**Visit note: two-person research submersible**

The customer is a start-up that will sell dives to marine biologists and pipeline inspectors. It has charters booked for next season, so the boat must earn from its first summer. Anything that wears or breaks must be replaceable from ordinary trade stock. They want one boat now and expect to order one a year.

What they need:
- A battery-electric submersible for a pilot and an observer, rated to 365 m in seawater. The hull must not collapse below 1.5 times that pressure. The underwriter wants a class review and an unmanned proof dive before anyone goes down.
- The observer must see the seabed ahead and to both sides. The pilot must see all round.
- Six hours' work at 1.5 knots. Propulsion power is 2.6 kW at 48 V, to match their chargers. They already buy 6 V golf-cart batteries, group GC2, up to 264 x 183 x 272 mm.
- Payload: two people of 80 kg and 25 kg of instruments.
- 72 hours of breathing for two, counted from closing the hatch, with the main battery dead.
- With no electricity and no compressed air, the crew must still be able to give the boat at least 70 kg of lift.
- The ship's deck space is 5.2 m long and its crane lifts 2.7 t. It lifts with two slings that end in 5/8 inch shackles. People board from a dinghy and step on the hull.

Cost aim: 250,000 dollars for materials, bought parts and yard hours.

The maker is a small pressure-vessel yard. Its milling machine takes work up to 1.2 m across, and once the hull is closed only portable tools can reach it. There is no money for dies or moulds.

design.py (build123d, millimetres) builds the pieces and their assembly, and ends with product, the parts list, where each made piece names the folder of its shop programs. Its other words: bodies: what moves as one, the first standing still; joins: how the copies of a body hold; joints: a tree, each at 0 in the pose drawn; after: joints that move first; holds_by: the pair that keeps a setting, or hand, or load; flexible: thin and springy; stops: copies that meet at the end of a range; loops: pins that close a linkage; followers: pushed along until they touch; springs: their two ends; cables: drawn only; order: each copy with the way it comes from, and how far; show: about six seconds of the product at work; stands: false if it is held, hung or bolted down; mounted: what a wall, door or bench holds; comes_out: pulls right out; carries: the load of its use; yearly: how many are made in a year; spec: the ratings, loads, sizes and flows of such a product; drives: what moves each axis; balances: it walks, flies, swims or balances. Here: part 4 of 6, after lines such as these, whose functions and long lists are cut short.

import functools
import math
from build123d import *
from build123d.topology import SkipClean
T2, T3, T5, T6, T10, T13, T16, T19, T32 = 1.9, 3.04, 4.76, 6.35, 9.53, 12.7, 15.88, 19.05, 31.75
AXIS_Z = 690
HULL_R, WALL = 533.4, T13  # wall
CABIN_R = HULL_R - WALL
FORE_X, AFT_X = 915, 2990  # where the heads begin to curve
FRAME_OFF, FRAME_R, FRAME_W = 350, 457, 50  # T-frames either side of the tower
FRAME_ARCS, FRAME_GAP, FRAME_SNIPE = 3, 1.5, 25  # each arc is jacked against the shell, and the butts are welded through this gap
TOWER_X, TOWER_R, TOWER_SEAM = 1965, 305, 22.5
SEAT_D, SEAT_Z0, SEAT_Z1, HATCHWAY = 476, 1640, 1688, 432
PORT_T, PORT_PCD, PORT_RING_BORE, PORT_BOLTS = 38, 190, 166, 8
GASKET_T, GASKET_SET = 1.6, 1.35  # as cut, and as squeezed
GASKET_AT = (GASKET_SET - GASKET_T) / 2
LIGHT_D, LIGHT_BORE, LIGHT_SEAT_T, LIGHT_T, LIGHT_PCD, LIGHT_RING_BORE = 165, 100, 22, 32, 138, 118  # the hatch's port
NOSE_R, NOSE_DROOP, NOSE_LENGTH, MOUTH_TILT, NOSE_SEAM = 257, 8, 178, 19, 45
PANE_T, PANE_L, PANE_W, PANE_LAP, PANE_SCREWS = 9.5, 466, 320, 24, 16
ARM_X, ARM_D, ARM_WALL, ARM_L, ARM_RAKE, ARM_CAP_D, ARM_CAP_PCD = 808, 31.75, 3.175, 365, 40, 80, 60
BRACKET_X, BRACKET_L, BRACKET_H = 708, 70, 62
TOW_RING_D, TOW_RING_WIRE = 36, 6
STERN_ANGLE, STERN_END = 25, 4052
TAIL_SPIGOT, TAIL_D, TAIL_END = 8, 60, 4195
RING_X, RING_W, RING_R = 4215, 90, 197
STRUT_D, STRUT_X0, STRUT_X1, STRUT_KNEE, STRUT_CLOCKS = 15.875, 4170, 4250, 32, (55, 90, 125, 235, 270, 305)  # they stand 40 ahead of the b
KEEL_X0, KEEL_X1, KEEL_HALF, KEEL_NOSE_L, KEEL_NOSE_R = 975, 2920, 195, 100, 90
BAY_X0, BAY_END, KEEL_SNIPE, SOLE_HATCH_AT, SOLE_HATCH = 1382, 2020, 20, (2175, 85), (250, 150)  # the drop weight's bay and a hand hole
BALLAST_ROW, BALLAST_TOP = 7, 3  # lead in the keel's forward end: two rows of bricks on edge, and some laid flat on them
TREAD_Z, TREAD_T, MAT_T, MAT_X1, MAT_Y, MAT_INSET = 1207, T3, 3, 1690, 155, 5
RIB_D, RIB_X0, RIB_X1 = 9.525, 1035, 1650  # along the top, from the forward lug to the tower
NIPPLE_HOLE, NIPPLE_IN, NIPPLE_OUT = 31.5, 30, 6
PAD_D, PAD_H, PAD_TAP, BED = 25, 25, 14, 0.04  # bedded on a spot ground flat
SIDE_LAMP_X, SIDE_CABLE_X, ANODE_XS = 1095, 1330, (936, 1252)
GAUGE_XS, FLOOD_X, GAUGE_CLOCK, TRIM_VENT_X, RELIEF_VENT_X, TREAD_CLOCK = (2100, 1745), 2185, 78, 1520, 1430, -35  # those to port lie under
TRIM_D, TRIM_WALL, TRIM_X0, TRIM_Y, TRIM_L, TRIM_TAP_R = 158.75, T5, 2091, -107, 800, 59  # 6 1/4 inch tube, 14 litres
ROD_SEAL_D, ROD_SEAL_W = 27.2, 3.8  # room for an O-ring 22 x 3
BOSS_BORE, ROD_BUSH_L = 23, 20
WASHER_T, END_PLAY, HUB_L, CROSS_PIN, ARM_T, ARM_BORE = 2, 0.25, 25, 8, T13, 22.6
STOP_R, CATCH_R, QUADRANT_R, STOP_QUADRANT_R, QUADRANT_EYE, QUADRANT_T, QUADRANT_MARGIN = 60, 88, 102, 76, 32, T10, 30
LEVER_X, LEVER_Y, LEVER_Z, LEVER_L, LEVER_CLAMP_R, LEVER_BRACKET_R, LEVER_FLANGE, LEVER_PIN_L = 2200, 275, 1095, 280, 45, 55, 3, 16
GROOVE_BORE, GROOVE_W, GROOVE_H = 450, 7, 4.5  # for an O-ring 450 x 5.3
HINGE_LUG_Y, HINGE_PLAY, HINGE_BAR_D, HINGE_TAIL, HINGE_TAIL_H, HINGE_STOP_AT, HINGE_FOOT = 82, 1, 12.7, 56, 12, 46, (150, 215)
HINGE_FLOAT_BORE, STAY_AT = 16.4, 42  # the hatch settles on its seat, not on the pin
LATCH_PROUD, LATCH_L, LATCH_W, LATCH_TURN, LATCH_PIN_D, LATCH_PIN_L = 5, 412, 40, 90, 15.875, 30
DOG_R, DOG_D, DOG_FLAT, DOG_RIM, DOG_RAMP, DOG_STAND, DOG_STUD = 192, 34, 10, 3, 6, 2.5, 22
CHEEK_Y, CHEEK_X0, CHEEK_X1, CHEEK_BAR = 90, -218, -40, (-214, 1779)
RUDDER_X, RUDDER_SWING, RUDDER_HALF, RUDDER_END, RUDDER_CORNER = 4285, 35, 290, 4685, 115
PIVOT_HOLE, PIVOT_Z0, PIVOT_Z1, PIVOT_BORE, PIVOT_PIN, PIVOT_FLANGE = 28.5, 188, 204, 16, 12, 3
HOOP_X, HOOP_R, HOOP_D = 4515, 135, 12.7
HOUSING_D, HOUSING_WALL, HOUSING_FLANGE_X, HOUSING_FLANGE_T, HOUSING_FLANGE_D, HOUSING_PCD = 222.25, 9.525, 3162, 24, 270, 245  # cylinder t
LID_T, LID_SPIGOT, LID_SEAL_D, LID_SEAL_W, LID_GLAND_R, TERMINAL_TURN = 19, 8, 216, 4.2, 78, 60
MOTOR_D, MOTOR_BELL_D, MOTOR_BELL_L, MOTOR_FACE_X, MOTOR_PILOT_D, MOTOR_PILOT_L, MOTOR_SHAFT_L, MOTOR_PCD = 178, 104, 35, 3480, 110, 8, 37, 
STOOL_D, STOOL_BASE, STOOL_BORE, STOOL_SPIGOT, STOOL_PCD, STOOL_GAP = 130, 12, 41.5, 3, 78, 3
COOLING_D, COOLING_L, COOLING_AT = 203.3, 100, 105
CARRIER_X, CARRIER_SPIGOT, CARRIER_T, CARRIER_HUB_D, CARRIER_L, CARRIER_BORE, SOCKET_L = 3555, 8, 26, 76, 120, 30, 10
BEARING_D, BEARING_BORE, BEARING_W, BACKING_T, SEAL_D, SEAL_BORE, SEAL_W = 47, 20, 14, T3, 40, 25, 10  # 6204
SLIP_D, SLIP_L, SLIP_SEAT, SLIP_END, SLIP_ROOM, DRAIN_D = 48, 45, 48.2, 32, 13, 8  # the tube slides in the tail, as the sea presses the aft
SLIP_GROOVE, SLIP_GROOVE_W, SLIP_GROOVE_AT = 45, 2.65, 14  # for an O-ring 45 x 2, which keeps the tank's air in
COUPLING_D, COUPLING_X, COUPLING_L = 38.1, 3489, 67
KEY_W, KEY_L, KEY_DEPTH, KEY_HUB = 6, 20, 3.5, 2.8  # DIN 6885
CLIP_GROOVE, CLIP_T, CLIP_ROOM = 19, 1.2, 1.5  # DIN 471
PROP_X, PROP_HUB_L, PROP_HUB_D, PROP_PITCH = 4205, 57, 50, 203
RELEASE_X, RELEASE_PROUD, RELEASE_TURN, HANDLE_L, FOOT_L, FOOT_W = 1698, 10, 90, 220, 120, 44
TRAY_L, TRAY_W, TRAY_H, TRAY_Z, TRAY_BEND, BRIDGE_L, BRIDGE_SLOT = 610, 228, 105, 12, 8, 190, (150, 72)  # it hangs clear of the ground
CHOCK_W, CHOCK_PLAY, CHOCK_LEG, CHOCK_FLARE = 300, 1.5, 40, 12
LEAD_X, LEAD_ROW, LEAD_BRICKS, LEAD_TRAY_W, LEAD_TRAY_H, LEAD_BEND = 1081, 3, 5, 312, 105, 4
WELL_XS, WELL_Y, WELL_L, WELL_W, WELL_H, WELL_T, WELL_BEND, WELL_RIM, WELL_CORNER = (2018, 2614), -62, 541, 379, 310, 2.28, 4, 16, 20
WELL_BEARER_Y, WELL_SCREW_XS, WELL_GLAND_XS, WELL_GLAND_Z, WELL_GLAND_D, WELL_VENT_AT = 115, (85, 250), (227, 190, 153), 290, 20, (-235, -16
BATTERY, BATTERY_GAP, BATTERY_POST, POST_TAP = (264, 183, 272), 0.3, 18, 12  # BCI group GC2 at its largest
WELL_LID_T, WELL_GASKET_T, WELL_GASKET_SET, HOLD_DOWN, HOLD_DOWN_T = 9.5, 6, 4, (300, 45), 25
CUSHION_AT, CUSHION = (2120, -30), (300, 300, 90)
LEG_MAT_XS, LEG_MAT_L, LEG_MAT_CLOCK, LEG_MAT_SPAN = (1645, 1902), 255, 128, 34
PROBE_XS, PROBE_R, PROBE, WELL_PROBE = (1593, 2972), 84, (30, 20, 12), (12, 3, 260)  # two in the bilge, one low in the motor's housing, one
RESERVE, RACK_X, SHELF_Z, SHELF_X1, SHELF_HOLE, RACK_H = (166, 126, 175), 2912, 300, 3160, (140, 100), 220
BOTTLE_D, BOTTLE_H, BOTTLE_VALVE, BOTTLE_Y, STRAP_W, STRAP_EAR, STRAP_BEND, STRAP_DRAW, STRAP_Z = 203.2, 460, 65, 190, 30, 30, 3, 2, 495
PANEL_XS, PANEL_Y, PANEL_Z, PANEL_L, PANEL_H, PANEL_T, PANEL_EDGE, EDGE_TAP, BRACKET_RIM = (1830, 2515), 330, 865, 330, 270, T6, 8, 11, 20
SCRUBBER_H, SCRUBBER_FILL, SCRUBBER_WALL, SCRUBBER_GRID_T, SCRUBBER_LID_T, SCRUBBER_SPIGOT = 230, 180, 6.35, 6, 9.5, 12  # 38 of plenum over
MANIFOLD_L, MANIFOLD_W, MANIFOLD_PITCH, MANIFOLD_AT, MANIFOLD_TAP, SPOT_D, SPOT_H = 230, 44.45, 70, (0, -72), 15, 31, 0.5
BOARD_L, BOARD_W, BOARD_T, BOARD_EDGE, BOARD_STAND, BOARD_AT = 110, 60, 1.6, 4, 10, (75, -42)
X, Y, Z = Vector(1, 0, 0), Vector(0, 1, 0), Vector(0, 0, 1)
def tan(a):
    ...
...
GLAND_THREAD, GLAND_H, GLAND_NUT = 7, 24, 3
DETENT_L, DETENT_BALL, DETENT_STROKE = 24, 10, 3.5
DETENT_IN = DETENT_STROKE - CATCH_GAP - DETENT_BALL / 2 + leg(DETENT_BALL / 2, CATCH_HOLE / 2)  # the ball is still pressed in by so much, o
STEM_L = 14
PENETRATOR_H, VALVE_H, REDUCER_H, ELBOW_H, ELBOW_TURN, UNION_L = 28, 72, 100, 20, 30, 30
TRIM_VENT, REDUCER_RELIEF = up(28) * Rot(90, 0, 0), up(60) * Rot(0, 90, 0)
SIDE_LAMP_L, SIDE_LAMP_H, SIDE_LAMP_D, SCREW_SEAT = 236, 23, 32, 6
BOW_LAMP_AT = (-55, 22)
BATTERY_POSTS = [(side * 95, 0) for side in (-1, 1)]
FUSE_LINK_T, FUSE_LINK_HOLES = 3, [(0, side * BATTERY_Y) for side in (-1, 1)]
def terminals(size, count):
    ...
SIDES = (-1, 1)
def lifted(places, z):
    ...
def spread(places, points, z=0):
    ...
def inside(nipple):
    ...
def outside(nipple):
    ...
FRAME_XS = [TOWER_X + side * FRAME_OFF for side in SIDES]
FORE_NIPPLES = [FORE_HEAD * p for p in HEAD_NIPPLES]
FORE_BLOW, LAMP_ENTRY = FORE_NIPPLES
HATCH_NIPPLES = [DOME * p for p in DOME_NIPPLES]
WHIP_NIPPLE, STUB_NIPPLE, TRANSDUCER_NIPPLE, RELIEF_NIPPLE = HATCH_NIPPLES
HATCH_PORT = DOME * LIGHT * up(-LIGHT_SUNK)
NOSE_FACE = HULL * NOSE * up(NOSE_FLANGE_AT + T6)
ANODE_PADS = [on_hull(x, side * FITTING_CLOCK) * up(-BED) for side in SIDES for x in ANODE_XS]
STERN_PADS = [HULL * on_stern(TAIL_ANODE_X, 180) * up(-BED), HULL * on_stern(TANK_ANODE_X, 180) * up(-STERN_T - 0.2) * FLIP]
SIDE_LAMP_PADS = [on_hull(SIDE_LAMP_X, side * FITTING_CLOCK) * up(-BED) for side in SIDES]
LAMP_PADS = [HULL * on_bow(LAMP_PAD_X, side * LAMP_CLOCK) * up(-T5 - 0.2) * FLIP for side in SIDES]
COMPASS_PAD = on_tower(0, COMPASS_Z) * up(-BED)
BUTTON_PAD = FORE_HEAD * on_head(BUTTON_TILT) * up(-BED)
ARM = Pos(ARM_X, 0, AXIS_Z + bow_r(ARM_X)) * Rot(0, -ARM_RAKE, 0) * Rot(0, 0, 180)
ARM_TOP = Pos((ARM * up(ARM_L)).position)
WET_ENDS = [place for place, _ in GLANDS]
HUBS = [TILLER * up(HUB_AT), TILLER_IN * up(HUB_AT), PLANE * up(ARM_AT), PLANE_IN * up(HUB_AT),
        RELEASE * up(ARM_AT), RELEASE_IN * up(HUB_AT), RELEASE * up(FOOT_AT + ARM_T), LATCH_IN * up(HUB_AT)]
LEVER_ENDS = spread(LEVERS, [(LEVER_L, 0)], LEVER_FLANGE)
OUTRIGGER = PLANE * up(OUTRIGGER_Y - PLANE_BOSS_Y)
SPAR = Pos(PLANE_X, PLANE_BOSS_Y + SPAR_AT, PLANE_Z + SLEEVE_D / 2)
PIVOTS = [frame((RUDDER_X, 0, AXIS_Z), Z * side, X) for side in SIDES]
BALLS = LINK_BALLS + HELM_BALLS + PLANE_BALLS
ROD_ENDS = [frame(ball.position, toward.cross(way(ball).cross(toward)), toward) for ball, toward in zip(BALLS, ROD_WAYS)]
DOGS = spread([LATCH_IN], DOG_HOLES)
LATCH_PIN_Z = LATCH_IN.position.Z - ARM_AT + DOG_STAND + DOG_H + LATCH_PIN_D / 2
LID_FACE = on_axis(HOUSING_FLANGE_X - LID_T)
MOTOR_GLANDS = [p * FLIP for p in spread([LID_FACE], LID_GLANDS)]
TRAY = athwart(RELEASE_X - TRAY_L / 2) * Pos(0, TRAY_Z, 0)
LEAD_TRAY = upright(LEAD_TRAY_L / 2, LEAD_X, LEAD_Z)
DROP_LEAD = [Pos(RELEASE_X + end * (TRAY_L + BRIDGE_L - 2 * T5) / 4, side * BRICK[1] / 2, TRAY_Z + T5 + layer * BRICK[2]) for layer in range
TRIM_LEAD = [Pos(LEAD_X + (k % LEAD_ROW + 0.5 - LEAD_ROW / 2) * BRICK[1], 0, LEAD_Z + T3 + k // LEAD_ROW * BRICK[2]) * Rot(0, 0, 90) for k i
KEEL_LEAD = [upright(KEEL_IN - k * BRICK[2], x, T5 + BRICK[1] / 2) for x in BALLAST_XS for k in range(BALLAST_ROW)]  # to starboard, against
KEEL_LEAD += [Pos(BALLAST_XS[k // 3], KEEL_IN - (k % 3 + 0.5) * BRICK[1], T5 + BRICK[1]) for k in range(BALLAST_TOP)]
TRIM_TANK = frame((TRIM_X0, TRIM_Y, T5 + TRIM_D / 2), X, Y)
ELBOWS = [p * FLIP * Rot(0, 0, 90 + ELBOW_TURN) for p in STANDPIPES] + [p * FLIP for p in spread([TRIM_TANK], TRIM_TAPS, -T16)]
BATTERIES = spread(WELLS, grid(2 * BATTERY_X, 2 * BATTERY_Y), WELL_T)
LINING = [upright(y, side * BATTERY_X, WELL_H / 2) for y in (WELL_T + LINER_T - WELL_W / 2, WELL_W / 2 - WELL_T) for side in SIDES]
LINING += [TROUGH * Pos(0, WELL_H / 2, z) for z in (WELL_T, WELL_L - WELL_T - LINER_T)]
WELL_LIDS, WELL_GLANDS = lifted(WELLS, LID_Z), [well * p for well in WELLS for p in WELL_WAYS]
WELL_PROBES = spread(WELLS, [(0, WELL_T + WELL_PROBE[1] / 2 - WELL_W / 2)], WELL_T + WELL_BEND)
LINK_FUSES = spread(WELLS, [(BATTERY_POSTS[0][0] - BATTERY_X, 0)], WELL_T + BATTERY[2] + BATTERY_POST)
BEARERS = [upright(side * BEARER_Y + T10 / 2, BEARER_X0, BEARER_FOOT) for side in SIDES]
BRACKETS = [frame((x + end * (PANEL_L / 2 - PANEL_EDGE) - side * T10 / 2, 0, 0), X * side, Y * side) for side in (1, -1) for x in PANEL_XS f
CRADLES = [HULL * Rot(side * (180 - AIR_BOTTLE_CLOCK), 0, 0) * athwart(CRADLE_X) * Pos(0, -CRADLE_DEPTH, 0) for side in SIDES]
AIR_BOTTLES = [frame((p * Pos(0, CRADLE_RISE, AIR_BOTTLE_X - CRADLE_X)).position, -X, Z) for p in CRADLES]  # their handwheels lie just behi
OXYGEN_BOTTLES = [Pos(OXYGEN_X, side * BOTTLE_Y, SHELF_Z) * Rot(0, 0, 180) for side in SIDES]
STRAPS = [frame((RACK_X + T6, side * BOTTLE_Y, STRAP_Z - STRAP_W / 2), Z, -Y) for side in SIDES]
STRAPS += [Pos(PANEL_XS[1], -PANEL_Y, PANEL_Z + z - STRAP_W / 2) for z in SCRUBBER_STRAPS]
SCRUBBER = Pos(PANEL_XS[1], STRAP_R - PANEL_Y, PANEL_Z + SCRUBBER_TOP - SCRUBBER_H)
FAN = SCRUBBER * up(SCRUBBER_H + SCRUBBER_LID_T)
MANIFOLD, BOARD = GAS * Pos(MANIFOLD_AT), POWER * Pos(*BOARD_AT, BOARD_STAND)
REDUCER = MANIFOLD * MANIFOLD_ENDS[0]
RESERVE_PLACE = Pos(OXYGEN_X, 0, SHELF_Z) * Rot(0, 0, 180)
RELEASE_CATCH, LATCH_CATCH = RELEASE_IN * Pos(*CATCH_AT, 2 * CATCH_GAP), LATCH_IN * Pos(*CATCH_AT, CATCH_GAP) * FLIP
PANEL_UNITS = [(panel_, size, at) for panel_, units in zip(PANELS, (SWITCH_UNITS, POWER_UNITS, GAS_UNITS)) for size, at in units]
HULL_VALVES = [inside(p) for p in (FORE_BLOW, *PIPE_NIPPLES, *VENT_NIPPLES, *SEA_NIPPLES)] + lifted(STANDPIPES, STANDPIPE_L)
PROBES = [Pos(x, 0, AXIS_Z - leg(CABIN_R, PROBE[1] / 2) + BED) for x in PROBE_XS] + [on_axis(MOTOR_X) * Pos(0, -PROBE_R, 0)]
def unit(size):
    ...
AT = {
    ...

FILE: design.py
    "Chin pane gasket": [HULL * PANES[-1][0]],
    "Chin pane": [HULL * PANES[-1][0]],
    "Pane screw": lifted([HULL * p for p in PANE_HOLES] + spread([NOSE_FACE], NOSE_HOLES), GASKET_SET + PANE_T),
    "Tow ring": [HULL * NOSE * Pos(0, -NOSE_R - TOW_RING_WIRE / 2, NOSE_LENGTH + TOW_RING_D) * Rot(90, 0, 0)],
    "Lamp bracket": [upright(T10 / 2, BRACKET_X, AXIS_Z + bow_r(BRACKET_X))],
    "Bow arm": [ARM],
    "Arm cap": [ARM_TOP],
    # stern
    "Stern band": [HULL],
    "Stern cone": [HULL],
    "Tail piece": [on_axis(STERN_END)],
    "Guard ring": [on_axis(RING_X)],
    "Ring strut": [HULL * Rot(-clock, 0, 0) for clock in STRUT_CLOCKS],
    # keel and treads
    "Keel side": [upright(y, KEEL_X0) for y in (-KEEL_IN, KEEL_HALF)],
    "Keel floor": [athwart(x) for x in (KEEL_X0, BAY_X0, BAY_END, KEEL_X1 - T6)],
    "Keel sole": [Pos(SOLE_X0, 0, 0)],
    "Ballast sole": [Pos(KEEL_X0 + T6, 0, 0)],
    "Keel cheek": [upright(y, KEEL_X0) for y in (-KEEL_IN, KEEL_HALF)],
    "Keel nose": [upright(KEEL_IN, KEEL_X0)],
    "Trim tank": [TRIM_TANK],
    "Trim tank cap": [TRIM_TANK * up(TRIM_L)],
    "Trim tank head": [TRIM_TANK * up(-T16)],
    "Hose elbow": ELBOWS,
    "Port rail": [Location()],
    "Starboard rail": [Location()],
    "Tread": [up(TREAD_Z + TREAD_T) * FLIP, up(TREAD_Z)],
    "Tread mat": [up(TREAD_Z + TREAD_T + MAT_T) * FLIP, up(TREAD_Z + TREAD_T)],
    "Deck rib": [on_axis(RIB_X0) * Pos(0, HULL_R + RIB_D / 2, 0)],
    # rods through the hull: tiller, plane, release, latch
    "Long boss": [TILLER, PLANE],
    "Tall boss": [RELEASE],
    "Short boss": [LATCH],
    "Rod bush": lifted(WET_ENDS + DRY_ENDS, -ROD_SEAL_W - ROD_BUSH_L),
    "Rod seal": lifted(WET_ENDS + DRY_ENDS, -ROD_SEAL_W / 2),
    "Thrust washer": WET_ENDS + DRY_ENDS,
    "Hub": HUBS,
    "Cross pin": [p * Rot(90, 0, 0) for p in lifted(HUBS, HUB_L / 2) + [LATCH * up(LATCH_PINS[1])] + [HINGE * up(z) for z in HINGE_PIN_HOLES]],
    "Tiller quadrant": [TILLER_IN * up(-QUADRANT_T)],
    "Plane quadrant": [PLANE_IN * up(-QUADRANT_T)],
    "Quarter quadrant": [RELEASE_IN * up(-QUADRANT_T), LATCH_IN * FLIP],
    "Stop screw": spread(DRY_ENDS, [(STOP_R, 0)], HUB_AT),
    "Clamp knob": [PLANE_LEVER * Pos(LEVER_CLAMP_R, 0), HINGE * Pos(STAY_AT, 0, -HINGE_ARM_Y) * FLIP, HELM_LEVER * Pos(LEVER_CLAMP_R, 0)],
    "Lever bracket": lifted(LEVERS, -T13),
    "Hand lever": lifted(LEVERS, LEVER_FLANGE),
    "Lever bush": [p * FLIP for p in lifted(LEVERS, LEVER_FLANGE)],
    "Lever pin": LEVERS,
    "Ball knob": lifted(LEVER_ENDS, ARM_T),
    "Knob screw": [p * FLIP for p in LEVER_ENDS],
    # hatch
    "Hatch ring": [TOWER * up(SEAT_Z1)],
    "Hatch dome": [DOME],
    "Hatch seal": [TOWER * up(SEAT_Z1 - GROOVE_H / 2)],
    "Hatch port seat": [HATCH_PORT],
    "Hatch port gasket": [HATCH_PORT * up(GASKET_AT)],
    "Hatch port disc": [HATCH_PORT * up(GASKET_SET)],
    "Hatch port ring": [HATCH_PORT * up(GASKET_SET + LIGHT_T)],
    "Hatch port screw": spread([HATCH_PORT], LIGHT_HOLES, GASKET_SET + LIGHT_T + T3),
    "Guard cheek": [upright(y, TOWER_X) for y in (-CHEEK_Y, CHEEK_Y + T6)],
    "Guard bar": [upright(CHEEK_Y, TOWER_X + CHEEK_BAR[0], CHEEK_BAR[1])],
    "Guard screw": [frame((TOWER_X + CHEEK_BAR[0], side * (CHEEK_Y + T6), CHEEK_BAR[1]), Y * side, X) for side in SIDES],
    "Hinge lug": [HINGE * up(z) for z in (HINGE_LUG_Y, -HINGE_LUG_Y - T10)],
    "Hinge arm": [HINGE * up(z) for z in (HINGE_ARM_Y, -HINGE_ARM_Y - T10)],
    "Hinge bar": spread([HINGE], [STOP_BAR, SPRING_BAR], -HINGE_BAR_L / 2),
    "Hinge pin": [HINGE],
    "Spring arbor": [HINGE],
    "Hatch spring": [HINGE],
    "Latch rod": [LATCH],
    "Latch knob": [LATCH * up(ARM_AT)],
    "Latch bar": [LATCH_IN * up(ARM_AT)],
    "Latch dog": [p * FLIP for p in lifted(DOGS, ARM_AT - DOG_STAND)],
    "Dog jam nut": lifted(DOGS, HUB_AT),
    "Latch plunger": [LATCH_CATCH],
    "Latch ball": [LATCH_CATCH * up(DETENT_STROKE - DETENT_BALL / 2 - DETENT_IN)],
    "Latch pin": [frame((TOWER_X, side * leg(HATCHWAY / 2, LATCH_PIN_D / 2), LATCH_PIN_Z), Y * -side, X) for side in SIDES],
    # dive plane
    "Plane shaft": [PLANE],
    "Plane lever": [PLANE_IN * up(ARM_AT)],
    "Plane rod": [PLANE_ROD],
    "Plane outrigger": [OUTRIGGER],
    "Plane bush": [OUTRIGGER * up(T13)],
    "Plane sleeve": [PLANE * up(SLEEVE_AT)],
    "Plane spar": [SPAR],
    "Dive plane": [SPAR * up(T6)],
    "Plane screw": spread([SPAR], SPAR_HOLES, T6 + PANE_T),
    # steering
    "Tiller rod": [TILLER],
    "Tiller": [TILLER_IN * up(ARM_AT)],
    "Steering crank": [CRANK * up(ARM_AT)],
    "Steering link": [LINK],
    "Helm rod": [HELM_ROD],
    "Rod end body": ROD_ENDS,
    "Rod end ball": BALLS,
    "Link jam nut": [p * frame((ROD_END_H, 0, 0), X, Y) for p in ROD_ENDS],
    "Link spacer": lifted(BALLS, ARM_T - BALL_AT),
    "Link screw": [p * FLIP for p in lifted(BALLS, -BALL_AT)],
    "Link nut": lifted(BALLS, ROD_END_WIDTH / 2),
    "Rudder": [upright(T6 / 2, RUDDER_X, AXIS_Z)],
    "Rudder hoop": [upright(-(T6 + HOOP_D) / 2, HOOP_X, AXIS_Z)],
    "Rudder knuckle": lifted(PIVOTS, KNUCKLE_Z),
    "Rudder horn": [Pos(HORN.position)],
    "Pivot boss": lifted(PIVOTS, PIVOT_Z0),
    "Pivot bush": lifted(PIVOTS, PIVOT_Z1),
    "Rudder pin": [p * FLIP for p in lifted(PIVOTS, KNUCKLE_Z)],
    # propeller drive
    "Motor housing": [on_axis(HOUSING_X)],
    "Housing flange": [on_axis(HOUSING_FLANGE_X)],
    "Housing lid": [on_axis(HOUSING_FLANGE_X)],
    "Lid seal": [on_axis(HOUSING_FLANGE_X + LID_SEAL_W / 2)],
    "Lid screw": [p * FLIP for p in spread([LID_FACE], HOUSING_HOLES) + spread([LID_FACE], MOTOR_HOLES, -BONDED_SEAL_T)],
    "Bonded seal": spread([LID_FACE], MOTOR_HOLES, -BONDED_SEAL_T),
    "Motor": [on_axis(MOTOR_X)],
    "Motor rotor": [on_axis(MOTOR_X)],
    "Cooling ring": [on_axis(MOTOR_X + COOLING_AT + k * COOLING_L) for k in range(2)],
    "Motor stool": [on_axis(CARRIER_X)],
    "Stool screw": [p * FLIP for p in spread([on_axis(CARRIER_X - STOOL_BASE)], STOOL_HOLES)],
    "Bearing carrier": [on_axis(CARRIER_X)],
    "Bearing outer": [on_axis(BEARING_X + k * BEARING_W) for k in range(2)],
    "Bearing inner": [on_axis(BEARING_X + k * BEARING_W) for k in range(2)],
    "Circlip": [on_axis(BEARING_X - CLIP_T)],
    "Seal backing": [on_axis(SHOULDER_X)],
    "Shaft seal": [on_axis(SEAL_X + k * SEAL_W) for k in range(2)],
    "Shaft coupling": [on_axis(COUPLING_X)],
    "Key": [Pos(x, 0, AXIS_Z + BEARING_BORE / 2 - KEY_DEPTH) for x in KEY_XS],
    "Stern tube": [on_axis(STERN_TUBE_X)],
    "Tube seal": [on_axis(STERN_END + SLIP_END - SLIP_GROOVE_AT)],
    "Stern bush": [on_axis(TAIL_END)],
    "Bush screw": [on_axis(STERN_END) * BUSH_SCREW * up(10 - TAIL_WALL + 0.05)],
    "Propeller shaft": [on_axis(0)],
    "Propeller": [on_axis(PROP_X)],
    "Propeller washer": [on_axis(PROP_X + PROP_HUB_L)],
    "Propeller nut": [on_axis(PROP_X + PROP_HUB_L + 3)],
    # drop weight
    "Release rod": [RELEASE],
    "Release handle": [RELEASE_IN * up(ARM_AT)],
    "Release plunger": [RELEASE_CATCH],
    "Release pin": [RELEASE_CATCH],
    "Plunger nut": [RELEASE_IN * Pos(*CATCH_AT, HUB_AT)],
    "Release foot": [RELEASE * up(FOOT_AT)],
    "Weight tray": [TRAY],
    "Tray end": [TRAY * up(z) for z in (0, (TRAY_L - BRIDGE_L) / 2, (TRAY_L + BRIDGE_L) / 2 - T5, TRAY_L - T5)],
    "Tray bridge": [Pos(RELEASE_X, 0, TRAY_TOP)],
    "Weight chock": [athwart(RELEASE_X + end * (BRIDGE_L / 2 + CHOCK_PLAY + T10 / 2) - T10 / 2) for end in SIDES],
    "Lead brick": DROP_LEAD + TRIM_LEAD + KEEL_LEAD,
    # cabin
    "Trim tray": [LEAD_TRAY],
    "Trim tray end": [LEAD_TRAY * up(z) for z in (0, LEAD_TRAY_L - T3)],
    "Battery well": [well * TROUGH for well in WELLS],
    "Well end": [well * TROUGH * up(z) for well in WELLS for z in (0, WELL_L - WELL_T)],
    "Well rim": lifted(WELLS, WELL_H - T5),
    "Well bearer": [upright(WELL_BEARER_Y + T5, WELL_XS[0], WELL_BEARER_FOOT)],
    "Cable gland": WELL_GLANDS,
    "Gland nut": [p * FLIP for p in lifted(WELL_GLANDS, -WELL_T)],
    "Well liner": [well * p for well in WELLS for p in LINING],
    "Well probe": WELL_PROBES,
    "Battery": BATTERIES,
    "Link fuse": LINK_FUSES,
    "Post screw": spread(LINK_FUSES, FUSE_LINK_HOLES, FUSE_LINK_T),
    "Well lid": WELL_LIDS,
    "Well gasket": lifted(WELL_LIDS, -WELL_GASKET_T),
    "Hold down": [lid * athwart(side * BATTERY_X - HOLD_DOWN_T / 2) * Pos(0, -HOLD_DOWN[1] / 2, 0) for lid in WELL_LIDS for side in SIDES],
    "Well screw": spread(WELL_LIDS, WELL_HOLES, WELL_LID_T),
    "Well vent": spread(WELL_LIDS, [WELL_VENT_AT], WELL_LID_T),
    "Cushion": [Pos(*CUSHION_AT, WELL_ZS[0] + LID_Z + WELL_LID_T)],
    "Floor bearer": BEARERS,
    "Floor tile": [Pos(x, 0, FLOOR_Z) for x in TILE_XS],
    "Floor mat": [Pos(x, 0, FLOOR_Z + T5) for x in TILE_XS],
    "Floor screw": [Pos(x, y, FLOOR_Z + T5) for x in TILE_XS for _, y in TILE_HOLES],
    "Leg mat": [HULL * Pos(x, 0, 0) * cone_axis(LEG_MAT_CLOCK + LEG_MAT_SPAN) for x in LEG_MAT_XS],
    "Leak probe": PROBES,
    "Bottle cradle": CRADLES,
    "Bottle band": [p * up(z) for p in CRADLES for z in BAND_ZS],
    "Bottle shelf": [up(SHELF_Z - T5)],
    "Bottle rack": [athwart(RACK_X)],
    "Air bottle": AIR_BOTTLES,
    "Oxygen bottle": OXYGEN_BOTTLES,
    "Strap": STRAPS,
    "Strap screw": [strap * p for strap in STRAPS for p in STRAP_HOLES],
    "Panel bracket": BRACKETS,
    "Switch panel": [SWITCHES * up(-PANEL_T)],
    "Power plate": [POWER * up(-PANEL_T)],
    "Gas panel": [GAS * up(-PANEL_T)],
    "Scrubber plate": [SCRUBBING * up(-PANEL_T)],
    "Panel screw": spread(PANELS, PANEL_HOLES),
    # electrics and instruments
    "Main disconnect": unit(DISCONNECT),
    "Throttle": unit(THROTTLE),
    "Radio": [SWITCHES * Pos(SWITCH_UNITS[2][1])],
    "Telephone": [SWITCHES * Pos(SWITCH_UNITS[3][1])],
    "Depth gauge": unit(DEPTH_GAUGE),
    "Main fuse": unit(FUSE),
    "Control fuse": unit(CONTROL_FUSE),
    "Charging socket": unit(CHARGING),
    "Contactor": unit(CONTACTOR),
    "Speed controller": unit(CONTROLLER),
    "Converter": unit(CONVERTER),
    "Oxygen unit": unit(OXYGEN_UNIT),
    "Barometer": unit(BAROMETER),
    "Air monitor": unit(MONITOR),
    "Compass display": unit(HEADING),
    "Reserve battery": [RESERVE_PLACE],
    "Unit screw": [p for panel_, size, at in PANEL_UNITS for p in spread([panel_ * Pos(at)], feet(size), 3)] + spread([RESERVE_PLACE], feet(RESERVE), 3),
    "Stop button": [SWITCHES * Pos(STOP_AT)],
    "Stop contacts": [SWITCHES * Pos(*STOP_AT, -PANEL_T) * FLIP],
    "Toggle switch": spread([SWITCHES], TOGGLES, -PANEL_T),
    "Toggle nut": spread([SWITCHES], TOGGLES),
    "Alarm board": [BOARD],
    "Board spacer": spread([BOARD], BOARD_HOLES, -BOARD_STAND),
    "Board screw": spread([BOARD], BOARD_HOLES, BOARD_T),

    "Penetrator": [outside(p) for p in (LAMP_ENTRY, ARM_NIPPLE, *SIDE_LAMP_NIPPLES)] + MOTOR_GLANDS,
    "Side lamp": lifted(SIDE_LAMP_PADS, PAD_H),
    "Lamp screw": lifted(SIDE_LAMP_PADS, PAD_H + SCREW_SEAT),
    "Bow lamp": lifted(LAMP_PADS, PAD_H),
    "Transducer": [outside(TRANSDUCER_NIPPLE)],
    "Whip aerial": [outside(WHIP_NIPPLE)],
    "Stub aerial": [outside(STUB_NIPPLE)],
    "Tower compass": [COMPASS_PAD * up(PAD_H)],
    "Compass sender": [ARM_TOP * up(T6)],
    "Sender screw": spread([ARM_TOP], ARM_CAP_HOLES, T6 + 4),
    "Anode": lifted(ANODE_PADS + STERN_PADS, PAD_H),
    "Button anode": [BUTTON_PAD * up(PAD_H)],
    "Anode screw": lifted([*ANODE_PADS, BUTTON_PAD, *STERN_PADS], PAD_H + SCREW_SEAT),
    # air
    "Air manifold": [MANIFOLD],
    "Manifold screw": spread([MANIFOLD], MANIFOLD_HOLES, MANIFOLD_W),
    "Trim valve": [MANIFOLD * MANIFOLD_PORTS[0]],
    "Ball valve": [MANIFOLD * p for p in MANIFOLD_PORTS[1:]] + HULL_VALVES,
    "Relief valve": [inside(RELIEF_NIPPLE)],
    "Air gauge": [MANIFOLD * MANIFOLD_ENDS[1]],
    "Pressure reducer": [REDUCER],
    "Bottle selector": [REDUCER * up(REDUCER_H)],
    "Scrubber canister": [SCRUBBER],
    "Scrubber grid": [SCRUBBER * up(-SCRUBBER_GRID_T)],
    "Soda lime": [SCRUBBER],
    "Scrubber lid": [SCRUBBER * up(SCRUBBER_H)],
    "Scrubber fan": [FAN],
    "Fan screw": spread([FAN], FAN_HOLES, FAN_T),
}


def placed(name, piece):
    return [place * piece for place in AT[name]]


# ---------------------------------------------------------------- cables and hoses


def xyz(v):
    return [round(c, 4) for c in Vector(v)]


def spot(place, x=0, y=0, z=0):
    return (place * Pos(x, y, z)).position


def laid(d, finish, *corners, on_hatch=0):
    """A cable through those corners, rounded to three and a half diameters; the first ones may ride on the hatch."""
    corners = [Vector(c) for c in corners]
    corners = corners[:1] + [b for a, b in zip(corners, corners[1:]) if (b - a).length > 0.01]
    ways = [(b - a).normalized() for a, b in zip(corners, corners[1:])]
    points = [(corners[0], ways[0])]
    for corner, before, after in zip(corners[1:], ways, ways[1:]):
        short = 3.5 * d * tan(before.get_angle(after) / 2)
        if short > 0.5:
            points += [(corner - before * short, before), (corner + after * short, after)]
    points.append((corners[-1], ways[-1]))
    return {"d": d, "finish": finish, "through": [["hatch" if k < on_hatch else "hull", xyz(p), xyz(w)] for k, (p, w) in enumerate(points)]}


HEAVY, LIGHT_CORE, PROBE_LEAD, HOSE, AIR_LINE, CAPILLARY = 10, 5, 6, 11, 6, 4  # 25 mm2 single core; 2.5 mm2 single core or sheathed signal lead; two cores; high-pressure hose; steel tube; gauge line
RED, BLACK, GREY, GREEN, BRIGHT = "red rubber", "black rubber", "grey plastic", "green rubber", "stainless steel"


def lane(side, k):
    """Looms run fore and aft below the panels, just inside the frames: y and z of lane k."""
    return side * (425 - 16 * (k // 6)), 700 - 14 * (k % 6)


def between(d, finish, start, end, k, side=1, on_hatch=0):
    """From one run's last corner down or up to a lane, along it, and out again by the other run."""
    y, z = lane(side, k)
    a, b = Vector(start[-1]), Vector(end[-1])
    return laid(d, finish, *start, (a.X, a.Y, z), (a.X, y, z), (b.X, y, z), (b.X, b.Y, z), *end[::-1], on_hatch=on_hatch)


def lug(size, count, k):
    """A heavy cable's lug hangs from a stud."""
    stud = unit(size)[0] * terminals(size, count)[k]
    return [spot(stud, 0, -3, 6), spot(stud, 0, -10, 6)]


def plug(place, x=0, y=0, z=0):
    """A light lead leaves a panel's unit toward the cabin, until it clears the others."""
    start = spot(place, x, y, z)
    return [start, (start.X, math.copysign(PANEL_Y - 102, start.Y), start.Z)]


def stud_lead(size, count, k):
    return plug(unit(size)[0] * terminals(size, count)[k], z=10)


def behind(at, x, y, depth):
    """From a switch's terminal behind the panel."""
    return [spot(SWITCHES, at[0] + x, at[1] + y, -PANEL_T - depth), spot(SWITCHES, at[0] + x, at[1] + y, -PANEL_T - depth - 22)]


def dropped(d, finish, start, end, k):
    """As between, where the first run already stands in the lanes' plane."""
    y, z = lane(1, k)
    a, b = Vector(start[-1]), Vector(end[-1])
    return laid(d, finish, *start, (a.X, a.Y, z), (a.X + math.copysign(60, b.X - a.X), y, z), (b.X, y, z), (b.X, b.Y, z), *end[::-1])


def out_of(place, z, run):
    return [spot(place, z=z), spot(place, z=z + run)]


def within(nipple, run=70):
    """From the stem of what is screwed into a nipple's wet end."""
    return out_of(nipple * FLIP, STEM_L - NIPPLE_OUT, run)


def round_shell(x, r, start, end):
    """Corners round the cabin at that radius, from one clock to the other."""
    count = math.ceil(abs(end - start) / 15)
    return [spot(on_hull(x, start + (end - start) * k / count), z=r - HULL_R) for k in range(count + 1)]


def crossing(k, side=1):
    """Whatever crosses the cabin does so low between the wells, behind the seat: way k, toward that side."""
    x, y, z = sum(WELL_XS) / 2 + 14 * (k % 3 - 1), 300 + 15 * (k // 3), 440 - 18 * (k // 3)
    return [Vector(x, -side * y, z), Vector(x, side * y, z)]


def from_port(run, k, way_over):
    """A lead from the port side goes by a lane there to its way across."""
    y, z = lane(-1, k)
    a, b = Vector(run[-1]), crossing(way_over)[0]
    return [*run, (a.X, a.Y, z), (a.X, y, z), (b.X, y, z), (b.X, b.Y, z), *crossing(way_over)]


POST_Z, POST_X, POST_R = WELL_T + BATTERY[2] + 12, BATTERY_POSTS[1][0], 9
RISER_X = 2675  # leads from aft turn to starboard to the power plate here
BOARD_TERMINALS = [(x, 8 - BOARD_W / 2) for x in (-40, -24, -8, 8, 24, 40)]  # converter, reserve battery, fan, telephone, air monitor, leak probes


def well_leads(well):
    """Plus, minus and the probe's lead, each from its start out through its gland."""
    post, (_, minus, probe), wall = BATTERY_X + POST_X, WELL_GLAND_XS, WELL_T - WELL_W / 2
    starts = [[(post, -BATTERY_Y - POST_R, POST_Z), (post, wall + 20, WELL_GLAND_Z)],
              [(post, BATTERY_Y - POST_R, POST_Z), (post, 50, WELL_GLAND_Z), (minus, 0, WELL_GLAND_Z)],
              [(0, wall + WELL_PROBE[1] / 2, WELL_T + WELL_BEND + WELL_PROBE[2]), (0, wall + 4, WELL_GLAND_Z), (probe / 2, wall + 26, WELL_GLAND_Z), (probe, wall + 26, WELL_GLAND_Z)]]
    return [[spot(well, *p) for p in start] + [spot(well * gland, z=GLAND_H + run)] for start, gland, run in zip(starts, WELL_WAYS, (38, 50, 20))]


def motor_lead(k, z):
    """Forward between the oxygen bottles."""
    tip = spot(MOTOR_GLANDS[k], z=PENETRATOR_H)
    y = math.copysign(50, tip.Y)
    return [tip, (RACK_X + 150, tip.Y, tip.Z), (RACK_X, y, z), (RISER_X, y, z)]


def across(run, stud, k):
    """A heavy cable that comes over the well and rises straight to its stud."""
    end, top = Vector(run[-1]), Vector(stud[-1])
    return laid(HEAVY, k, *run, (top.X, top.Y, end.Z), *stud[::-1])


def looped(first, second, z, finish=RED):
    a, b = Vector(first[-1]), Vector(second[-1])
    return laid(HEAVY, finish, *first, (a.X, a.Y, z), (b.X, b.Y, z), *second[::-1])


def in_housing(d, finish, k):
    """From a penetrator in the lid to the motor's terminal beside it, with the slack to be joined on the bench."""
    corner = spot(MOTOR_GLANDS[k], z=-LID_T - LID_SPIGOT - MOTOR_BELL_L + 5)
    stud = spot(on_axis(corner.X), *MOTOR_TERMINALS[k])
    return laid(d, finish, spot(MOTOR_GLANDS[k], z=-STEM_L), corner, stud + (corner - stud).normalized() * 4)


def power_cables():
    inner = BATTERY_X - POST_X - POST_R
    links = [laid(HEAVY, BLACK, spot(well, -inner, side * BATTERY_Y, POST_Z), spot(well, inner, side * BATTERY_Y, POST_Z)) for well in WELLS for side in SIDES]
    (fore_plus, fore_minus, _), (aft_plus, aft_minus, _) = map(well_leads, WELLS)
    series, back = crossing(3), crossing(7)
    return links + [in_housing(HEAVY - 2, BLACK, k) for k in (1, 2)] + [
        laid(HEAVY, RED, *fore_plus, series[0], (series[1].X, aft_minus[-1].Y, series[1].Z), *aft_minus[::-1]),
        across(aft_plus + [(aft_plus[-1].X, aft_plus[-1].Y, 595)], lug(FUSE, 2, 1), RED),
        looped(lug(FUSE, 2, 0), lug(DISCONNECT, 2, 1), 680),
        looped(lug(DISCONNECT, 2, 0), lug(CONTACTOR, 4, 0), 665),
        looped(lug(CONTACTOR, 4, 0), lug(CHARGING, 2, 0), 695),
        looped(lug(CHARGING, 2, 0), lug(CONTROL_FUSE, 2, 0), 695),
        looped(lug(CONTACTOR, 4, 3), lug(CONTROLLER, 5, 0), 720),
        across(fore_minus + [back[0], (back[1].X, 275, back[1].Z), (back[1].X, 275, 610)], lug(CONTROLLER, 5, 1), BLACK),
        across(motor_lead(1, 715), lug(CONTROLLER, 5, 2), BLACK),
        across(motor_lead(2, 700), lug(CONTROLLER, 5, 3), BLACK),
    ]


def signal_cables():
    radio, phone, heading = AT["Radio"][0], AT["Telephone"][0], unit(HEADING)[0]
    fused, minus = stud_lead(CONTROL_FUSE, 2, 1), stud_lead(CONTROLLER, 5, 1)
    plus_12, minus_12 = stud_lead(CONVERTER, 4, 2), stud_lead(CONVERTER, 4, 3)
    *toggles, compass_toggle, reserve_toggle = [[behind(at, 0, side * 9.5, 28) for side in SIDES] for at in TOGGLES]
    from_converter, from_reserve, to_fan, to_phone, to_monitor, to_probes = [plug(BOARD, x, y, BOARD_T) for x, y in BOARD_TERMINALS]
    reserve = [out_of(RESERVE_PLACE * p, 10, 60 + 12 * k) for k, p in enumerate(terminals(RESERVE, 2))]
    reserve = [run + [(RACK_X - 20, run[1].Y, run[1].Z), (RACK_X - 20, 290, run[1].Z + 45)] for run in reserve]
    lamp_entry = within(LAMP_ENTRY, 30) + round_shell(830, 480, 170, 142) + round_shell(1200, 505, 138, 105)
    side_lamps = [from_port(within(SIDE_LAMP_NIPPLES[0], 50), 6, 2), within(SIDE_LAMP_NIPPLES[1], 42)]
    sender = within(ARM_NIPPLE, 50) + round_shell(SIDE_LAMP_X + 130, 500, 20, 75)
    probes = [[spot(p, 0, PROBE[1] / 2, 6)] + round_shell(x, CABIN_R - 8, 165, 150) + round_shell(x - 20, CABIN_R - 8, 135, 105) for p, x in zip(PROBES, (PROBE_XS[0], RACK_X - 20))]
    housing = out_of(MOTOR_GLANDS[0], PENETRATOR_H, 380) + [(RISER_X, 170, 790)]
    fore_probe, aft_probe = (well_leads(well)[2] for well in WELLS)
    probes += [housing, fore_probe + [(fore_probe[-1].X, fore_probe[-1].Y, crossing(6)[0].Z), *crossing(6)], aft_probe]
    in_lid = [spot(MOTOR_GLANDS[0], z=-STEM_L), *(spot(on_axis(MOTOR_X + 12), *polar(r, a)) for r, a in ((LID_GLAND_R, 90), (92, 45), (98, 0), (94, -45))), spot(PROBES[2], PROBE[0] / 2, 0, 6)]
    fan = from_port([spot(FAN, -FAN_D / 2, 0, 10), spot(FAN, -STRAP_R - 75, 0, 10)], 7, 0)
    monitor = from_port(plug(unit(MONITOR)[0], -49, -12, MONITOR[2]), 8, 5)
    leads = [
        dropped(LIGHT_CORE, RED, behind(STOP_AT, -5, -12, 44), fused, 6),
        dropped(LIGHT_CORE, RED, behind(STOP_AT, -5, 12, 44), stud_lead(CONTACTOR, 4, 1), 7),
        between(LIGHT_CORE, BLACK, stud_lead(CONTACTOR, 4, 2), housing, 8),
        between(LIGHT_CORE, BLACK, housing, minus, 17),
        in_housing(LIGHT_CORE, BLACK, 0),
        between(LIGHT_CORE, GREY, plug(unit(THROTTLE)[0], 17, -17, THROTTLE[2]), stud_lead(CONTROLLER, 5, 4), 9),
        between(LIGHT_CORE, RED, fused, stud_lead(CONVERTER, 4, 0), 10),
        between(LIGHT_CORE, BLACK, stud_lead(CONVERTER, 4, 1), minus, 11),
        between(LIGHT_CORE, RED, plug(radio, -20, -15, RADIO[2]), plus_12, 12),
        between(LIGHT_CORE, BLACK, plug(radio, -8, -15, RADIO[2]), minus_12, 18),
        between(LIGHT_CORE, BLACK, stud_lead(CHARGING, 2, 1), minus, 20),
        between(LIGHT_CORE, RED, plus_12, from_converter, 19),
        between(LIGHT_CORE, BLACK, minus_12, from_converter, 14),
        dropped(LIGHT_CORE, RED, reserve_toggle[0], reserve[0], 21),
        dropped(LIGHT_CORE, RED, reserve_toggle[1], from_reserve, 22),
        between(LIGHT_CORE, BLACK, reserve[1], from_reserve, 27),
        between(LIGHT_CORE, GREY, fan, to_fan, 30),
        between(LIGHT_CORE, GREY, plug(phone, 20, -15, TELEPHONE[2]), to_phone, 13),
        between(LIGHT_CORE, GREY, monitor, to_monitor, 28),
        *(between(PROBE_LEAD, GREY, run, to_probes, k) for run, k in zip(probes, (15, 3, 31, 4, 32))),
        laid(LIGHT_CORE, GREY, *in_lid),
        dropped(LIGHT_CORE, RED, compass_toggle[0], plus_12, 16),
        dropped(LIGHT_CORE, RED, compass_toggle[1], plug(heading, -26, -12, HEADING[2]), 5),
        between(LIGHT_CORE, BLACK, minus_12, plug(heading, 26, -12, HEADING[2]), 26),
        between(LIGHT_CORE, GREY, sender, plug(heading, 26, 12, HEADING[2]), 29),
    ]
    for k, (pair, run) in enumerate(zip(toggles, [lamp_entry, *side_lamps])):
        leads += [dropped(LIGHT_CORE, RED, pair[0], plus_12, 16), dropped(LIGHT_CORE, RED, pair[1], run, k), between(LIGHT_CORE, BLACK, minus_12, run, 23 + k)]
    for k, end in enumerate((plug(radio, 20, 15, RADIO[2]), plug(radio, 0, 15, RADIO[2]), plug(phone, -20, -15, TELEPHONE[2]))):
        x, out = FRAME_XS[1] - FRAME_W / 2 - 10, 7 * k
        down_tower = [spot(on_tower(160 - 2.5 * k, z), z=-42) for z in (1540, 1080)]  # between two ports, behind the pilot's left shoulder
        bight = [(x, -110 - out, 1030), (x, -110 - out, 960 - out), (x, out - 65, 960 - out)]  # pays out as the hatch opens
        run = within(HATCH_NIPPLES[k], 90) + down_tower + bight + round_shell(x, 505 - out, out / 9 - 7.5, 85)
        leads.append(between(LIGHT_CORE, BLACK, run, end, 33 + k, on_hatch=2))
    return leads


def outside_cables():
    entry = out_of(outside(LAMP_ENTRY), PENETRATOR_H, 30)
    lamps = [laid(LIGHT_CORE, BLACK, *entry, spot(p, 120, 0, BOW_LAMP_AT[1]), spot(p, 15, 0, BOW_LAMP_AT[1])) for p in AT["Bow lamp"]]
    over_hull = [spot(ARM_NIPPLE, -35, 0, 56), spot(ARM_NIPPLE, -70, 0, 5), spot(on_hull(FORE_X, 5), z=5)]
    up_arm = [spot(ARM, 0, -ARM_D / 2 - 4, z) for z in (35, ARM_L - 75)]
    sender = [spot(ARM_TOP, 0, y, z) for y, z in ((62, -25), (62, T6 + 20), (22, T6 + 20))]
    for nipple, pad in zip(SIDE_LAMP_NIPPLES, SIDE_LAMP_PADS):
        under_anode = [spot(nipple, x, y, z) for x, y, z in ((-38, 0, 55), (-38, 17, 8), (-100, 19, 8))] + [spot(pad, SIDE_LAMP_L / 2 - 25, 0, z) for z in (8, PAD_H + SIDE_LAMP_H - SIDE_LAMP_D / 2)]
        lamps.append(laid(LIGHT_CORE, BLACK, *out_of(outside(nipple), PENETRATOR_H, 21), *under_anode))
    return lamps + [laid(LIGHT_CORE, BLACK, *out_of(outside(ARM_NIPPLE), PENETRATOR_H, 22), *over_hull, *up_arm, *sender)]


def hoses():
    to_trim, to_fore, to_aft, *valves = [out_of(p, VALVE_H, 45) for p in AT["Trim valve"] + AT["Ball valve"]]
    fore_blow, fore_vent, aft_vent, aft_blow, fore_outlet, aft_outlet, trim_outlet, relief_outlet, _, _, flood, trim_air, trim_water = valves
    trim_vent, relief = out_of(AT["Trim valve"][0] * TRIM_VENT, UNION_L, 5), out_of(REDUCER * REDUCER_RELIEF, UNION_L, 5)
    air_pipe, water_pipe, tank_top, tank_bottom = ([spot(p, UNION_L + run, 0, ELBOW_H) for run in (0, 40)] for p in ELBOWS)
    selector = AT["Bottle selector"][0]
    inlets = [out_of(selector, VALVE_H, 25), out_of(selector * TRIM_VENT, UNION_L, 21)]
    air, oxygen = ([out_of(p, BOTTLE_H + BOTTLE_VALVE, run) for p in bottles] for bottles, run in ((AIR_BOTTLES, 40), (OXYGEN_BOTTLES, 42)))
    flowmeter = [plug(unit(OXYGEN_UNIT)[0], -46, side * 26, OXYGEN_UNIT[2]) for side in SIDES]
    over, down = crossing(1, -1), crossing(4, -1)
    stops = [out_of(inside(nipple), VALVE_H, 20) for nipple in SEA_NIPPLES[:2]]
    backs = [out_of(gauge * FLIP, 0, 60)[::-1] for gauge in unit(DEPTH_GAUGE)]
    return [
        # Each depth gauge has its own stop valve, and its line runs behind the collar and the panel.
        laid(CAPILLARY, BRIGHT, *stops[0], (GAUGE_XS[0] - 70, 390, 905), *backs[0]),
        laid(CAPILLARY, BRIGHT, *stops[1], (GAUGE_XS[1] + 45, stops[1][1].Y, 1020), (GAUGE_XS[1] + 45, -375, 1020), *backs[1]),
        between(AIR_LINE, BRIGHT, air[0], inlets[0], 9, -1),
        between(AIR_LINE, BRIGHT, air[1] + [(over[0].X, 255, over[0].Z), over[1]], inlets[1], 11, -1),
        between(HOSE, BLACK, relief, relief_outlet + [(RELIEF_VENT_X, -425, 900)], 4, -1),
        between(HOSE, BLACK, to_fore, fore_blow + [(980, -340, 1030), (1250, -340, 1030), (1250, -425, 900)], 1, -1),
        between(HOSE, BLACK, to_aft, aft_blow + [(2405, 20, 1020), (2405, -290, 1085), (2405, -425, 900)], 2, -1),
        laid(HOSE, BLACK, *fore_vent, *fore_outlet[::-1]),
        laid(HOSE, BLACK, *aft_vent, *aft_outlet[::-1]),
        between(HOSE, BLACK, to_trim, trim_air + [(down[0].X, 225, trim_air[1].Z), (down[0].X, 225, down[0].Z), down[1]], 5, -1),
        between(HOSE, BLACK, trim_vent, trim_outlet + [(TRIM_VENT_X, -425, 900)], 3, -1),
        laid(HOSE, BLACK, *trim_water, *flood[::-1]),
        laid(HOSE, BLACK, *air_pipe, (tank_top[1].X + 40, 50, 135), *tank_top[::-1]),
        laid(HOSE, BLACK, *water_pipe, (tank_bottom[1].X + 30, 40, 60), *tank_bottom[::-1]),
        between(6, GREEN, oxygen[0] + [(RACK_X, -340, 860)], flowmeter[0], 10, -1),
        between(6, GREEN, oxygen[1] + [(RACK_X + 20, -340, 875)], flowmeter[1], 16, -1),
    ]


# ---------------------------------------------------------------- joins and order of assembly


def named(name, *numbers):
    """Copies by their numbers from 0, or all of them."""
    return [f"{name}-{k % len(AT[name]) + 1}" for k in numbers or range(len(AT[name]))]


def all_of(*names):
    return [copy for name in names for copy in named(name)]


def place_of(copy):
    name, number = copy.rsplit("-", 1)
    return AT[name][int(number) - 1]


def joined(how, firsts, seconds):
    """Copy for copy where the lists are equally long, else each to all."""
    firsts, seconds = (named(c) if isinstance(c, str) else c for c in (firsts, seconds))
    pairs = zip(firsts, seconds) if len(firsts) == len(seconds) else ((a, b) for a in firsts for b in seconds)
    return [[a, b, how] for a, b in pairs]


def span(name, start, count):
    return named(name, *range(start, start + count))


def standing(name, places):
    """The copies that stand at these places."""
    return [copy for copy in named(name) if any(place_of(copy) is p for p in places)]


HEAD_SEATS, SIDE_SEATS, TOWER_SEATS = span("Port seat", 0, 6), span("Port seat", 6, 4), span("Port seat", 10, 8)
SHELL_NIPPLE_COPIES, FORE_NIPPLE_COPIES, HATCH_NIPPLE_COPIES = (standing("Hull nipple", p) for p in (SHELL_NIPPLES, FORE_NIPPLES, HATCH_NIPPLES))
SHELL_PAD_COPIES, BOW_PAD_COPIES, TOWER_PAD_COPIES, STERN_PAD_COPIES, HEAD_PAD_COPIES = (
    standing("Stud pad", p) for p in (ANODE_PADS + SIDE_LAMP_PADS, LAMP_PADS, [COMPASS_PAD], STERN_PADS, [BUTTON_PAD]))
GORES = all_of("Upper starboard gore", "Lower starboard gore", "Lower port gore", "Upper port gore")
BOSSES = all_of("Long boss", "Tall boss", "Short boss")
DROP_BRICKS, TRIM_BRICKS, KEEL_BRICKS = (standing("Lead brick", p) for p in (DROP_LEAD, TRIM_LEAD, KEEL_LEAD))
PIPES = all_of("Bow pipe", "Stern pipe")
LAPPED_WEBS = [web for k in range(len(FRAME_XS)) for web in named("Frame web", *(k * FRAME_ARCS + (arc - 1) % FRAME_ARCS for arc in range(FRAME_ARCS)))]  # each flange bridges a butt

WELDS = [
    (all_of("Fore head", "Aft head", "Frame web", "Tower collar", "Port guard", "Keel side", "Port rail", "Starboard rail", "Tread", "Floor bearer", "Trim tray", "Battery well", "Well bearer", "Bottle cradle",
            "Panel bracket", "Standpipe", "Tall boss", "Weight chock", "Lever bracket", "Plane outrigger", "Pipe nipple", "Pipe post", "Deck rib"), "Hull shell"),
    (SIDE_SEATS + SHELL_NIPPLE_COPIES + SHELL_PAD_COPIES + ["Long boss-2", "Lifting lug-1"] + span("Keel floor", 0, 3), "Hull shell"),
    (HEAD_SEATS + FORE_NIPPLE_COPIES + HEAD_PAD_COPIES + GORES, "Fore head"),
    (["Long boss-1", "Lifting lug-2"] + all_of("Stern band", "Motor housing", "Bottle shelf"), "Aft head"),
    ("Frame flange", "Frame web"), ("Frame flange", LAPPED_WEBS), ("Bottle rack", "Bottle shelf"), ("Trim tray end", "Trim tray"),
    ("Well end", named("Battery well", 0, 0, 1, 1)), ("Well rim", "Battery well"), ("Well rim", named("Well end", 0, 2)), ("Well rim", named("Well end", 1, 3)), ("Well bearer", ["Battery well-1"]),
    (PIPES, "Pipe nipple"), (PIPES, "Pipe post"), ("Bow pipe", "Upper starboard gore"), ("Stern pipe", "Stern band"),
    (TOWER_SEATS + TOWER_PAD_COPIES + all_of("Tower collar", "Tower shoulder", "Port brow", "Left half brow", "Right half brow"), "Tower wall"),
    (all_of("Hatch seat", "Hinge lug"), "Tower shoulder"), ("Latch pin", "Hatch seat"), (["Hinge bar-1"], "Hinge lug"),
    (GORES, GORES[1:] + GORES[:1]), (GORES, "Nose tube"), (BOW_PAD_COPIES[::-1], GORES[1:3]), ("Lamp bracket", GORES[::3]), ("Bow arm", GORES[::3]),
    (all_of("Nose flange", "Tow ring"), "Nose tube"), ("Arm cap", "Bow arm"),
    (all_of("Stern cone", "Ring strut"), "Tail piece"), (STERN_PAD_COPIES + named("Stern band"), "Stern cone"), (all_of("Ring strut", "Pivot boss"), "Guard ring"),
    (all_of("Housing flange", "Bearing carrier"), "Motor housing"), ("Stern tube", "Bearing carrier"),
    (all_of("Keel floor", "Keel sole", "Ballast sole"), "Keel side"), ("Ballast sole", named("Keel floor", 0, 1)), ("Keel cheek", "Keel side"), ("Keel nose", "Keel cheek"),
    (all_of("Trim tank cap", "Trim tank head", "Keel sole"), "Trim tank"), ("Tread", all_of("Port rail", "Starboard rail")),
    (all_of("Tiller quadrant", "Plane quadrant", "Quarter quadrant"), BOSSES),
    (named("Hub", 0, 1, 3, 5, 6, 7), all_of("Steering crank", "Tiller", "Plane lever", "Release handle", "Release foot", "Latch bar")),
    (all_of("Hatch ring", "Hatch port seat", "Guard cheek", "Hinge arm", "Short boss") + HATCH_NIPPLE_COPIES, "Hatch dome"), (["Hinge bar-2"], "Hinge arm"),
    (all_of("Plane spar", "Plane shaft"), "Plane sleeve"), (all_of("Rudder hoop", "Rudder knuckle", "Rudder horn"), "Rudder"),
    (all_of("Tray end", "Tray bridge"), "Weight tray"),
]
PRESSED = [
    (span("Cross pin", 0, 8), "Hub"), (["Cross pin-9"], "Latch knob"), (named("Cross pin", 9, 10), "Hinge pin"),
    ("Pivot bush", "Pivot boss"), ("Lever bush", "Hand lever"), ("Plane bush", "Plane outrigger"), ("Stern bush", "Tail piece"),
    ("Bearing inner", "Propeller shaft"), ("Shaft seal", "Bearing carrier"),
]
CLAMPED = [(span("Strap", 0, 2), "Oxygen bottle"), (span("Strap", 2, 2), "Scrubber canister"), ("Bottle band", named("Air bottle", 0, 0, 1, 1)), ("Bottle band", named("Bottle cradle", 0, 0, 1, 1))]
GLUED = [("Tread mat", "Tread"), ("Leg mat", "Hull shell"), ("Scrubber grid", "Scrubber canister"), ("Leak probe", all_of("Hull shell", "Aft head", "Housing lid")),
         ("Hold down", named("Well lid", 0, 0, 1, 1)), ("Well gasket", "Well lid"), ("Well probe", "Battery well"),
         *((span("Well liner", k * len(LINING), len(LINING)), 4 * named("Battery well", k) + span("Well end", 2 * k, 2)) for k in range(len(WELLS))),
         (KEEL_BRICKS[:2 * BALLAST_ROW], "Ballast sole"), (KEEL_BRICKS[2 * BALLAST_ROW:], [KEEL_BRICKS[k // 3 * BALLAST_ROW + k % 3 * 2] for k in range(BALLAST_TOP)]),  # grouted solid through the keel's vents
         ("Rod bush", 2 * BOSSES), ("Cooling ring", "Motor")]  # these two with retaining compound
RESTING = [("Floor mat", "Floor tile"), ("Cushion", ["Well lid-1"]), ("Hatch seal", "Hatch seat"), ("Soda lime", "Scrubber grid"), ("Scrubber lid", "Scrubber canister"),
           (DROP_BRICKS[:4], "Weight tray"), (DROP_BRICKS[4:], DROP_BRICKS[:4]), (TRIM_BRICKS[:LEAD_ROW], "Trim tray"), (TRIM_BRICKS[LEAD_ROW:], TRIM_BRICKS[:LEAD_BRICKS - LEAD_ROW])]


def put(copies, toward, travel):
    return [{"put": named(copies) if isinstance(copies, str) else copies, "from": xyz(toward), "travel": travel}]


def singly(copies, toward, travel):
    return [step for copy in (named(copies) if isinstance(copies, str) else copies) for step in put([copy], toward, travel)]


def axially(copies, travel, sign=1):
    """Each copy comes along its own axis."""
    return [step for copy in (named(copies) if isinstance(copies, str) else copies) for step in put([copy], way(place_of(copy)) * sign, travel)]


def moved(copies, *moves):
    return [{"put": copies, "path": [xyz(m) for m in moves if Vector(m).length > 0.01]}]


def by_way_of(copies, middle, first, *stations):
    """After a first move, the middle of these copies goes from station to station; None keeps a coordinate."""
    at, moves = Vector(middle) + Vector(first), [first]
    for station in stations:
        to = Vector([now if new is None else new for now, new in zip(at, station)])
        moves.append(to - at)
        at = to
    return moved(copies, *moves)


def turned(steps, at, axis, angle):
    return [{**step, "turn": {"at": xyz(at), "axis": xyz(axis), "angle": angle}} for step in steps]


AISLE_Z, SKY_Z = 800, 2500
CARTRIDGE_X, CARTRIDGE_OUT = 3306, 2900  # the middle of the motor and its lid, in place and drawn clear
LID_TILT, LID_OFF, BOTTLE_SWING, BOTTLE_PIVOT, LEG_ROOM_Y = 70, 30, 80, 75, 200


def middle_of(copies):
    return sum((place_of(c).position for c in copies), Vector()) / len(copies)


def through_hatch(copies, first, middle=None, z=AISLE_Z):
    copies = named(copies) if isinstance(copies, str) else copies
    return by_way_of(copies, middle or middle_of(copies), first, (None, 0, z), (TOWER_X, 0, z), (TOWER_X, 0, SKY_Z))


def each_through_hatch(copies, travel, sign=1):
    return [step for c in (named(copies) if isinstance(copies, str) else copies) for step in through_hatch([c], way(place_of(c)) * sign * travel)]


def through_nose(copies, first):
    mouth = HULL * NOSE
    return by_way_of(copies, middle_of(copies), first, (440, 0, AXIS_Z), tuple(mouth.position), tuple(spot(mouth, z=700)))


def group(name, *steps):
    return [{"group": name, "steps": [step for run in steps for step in run]}]


def first(copy):
    return [{"put": [copy]}]


def port_steps(k):
    out = way(PORTS[k])
    layers = [named(name, k) for name in ("Port gasket", "Port disc", "Port ring")] + [span("Port screw", k * PORT_BOLTS, PORT_BOLTS)]
    return [step for copies, lift in zip(layers, (10, 10, 10, 70)) for step in (through_nose(copies, out * lift) if k < len(HEAD_PORTS) else put(copies, out, 500))]


def pinned(k, inboard=False):
    return each_through_hatch(named("Cross pin", k), 50) if inboard else axially(named("Cross pin", k), 300)
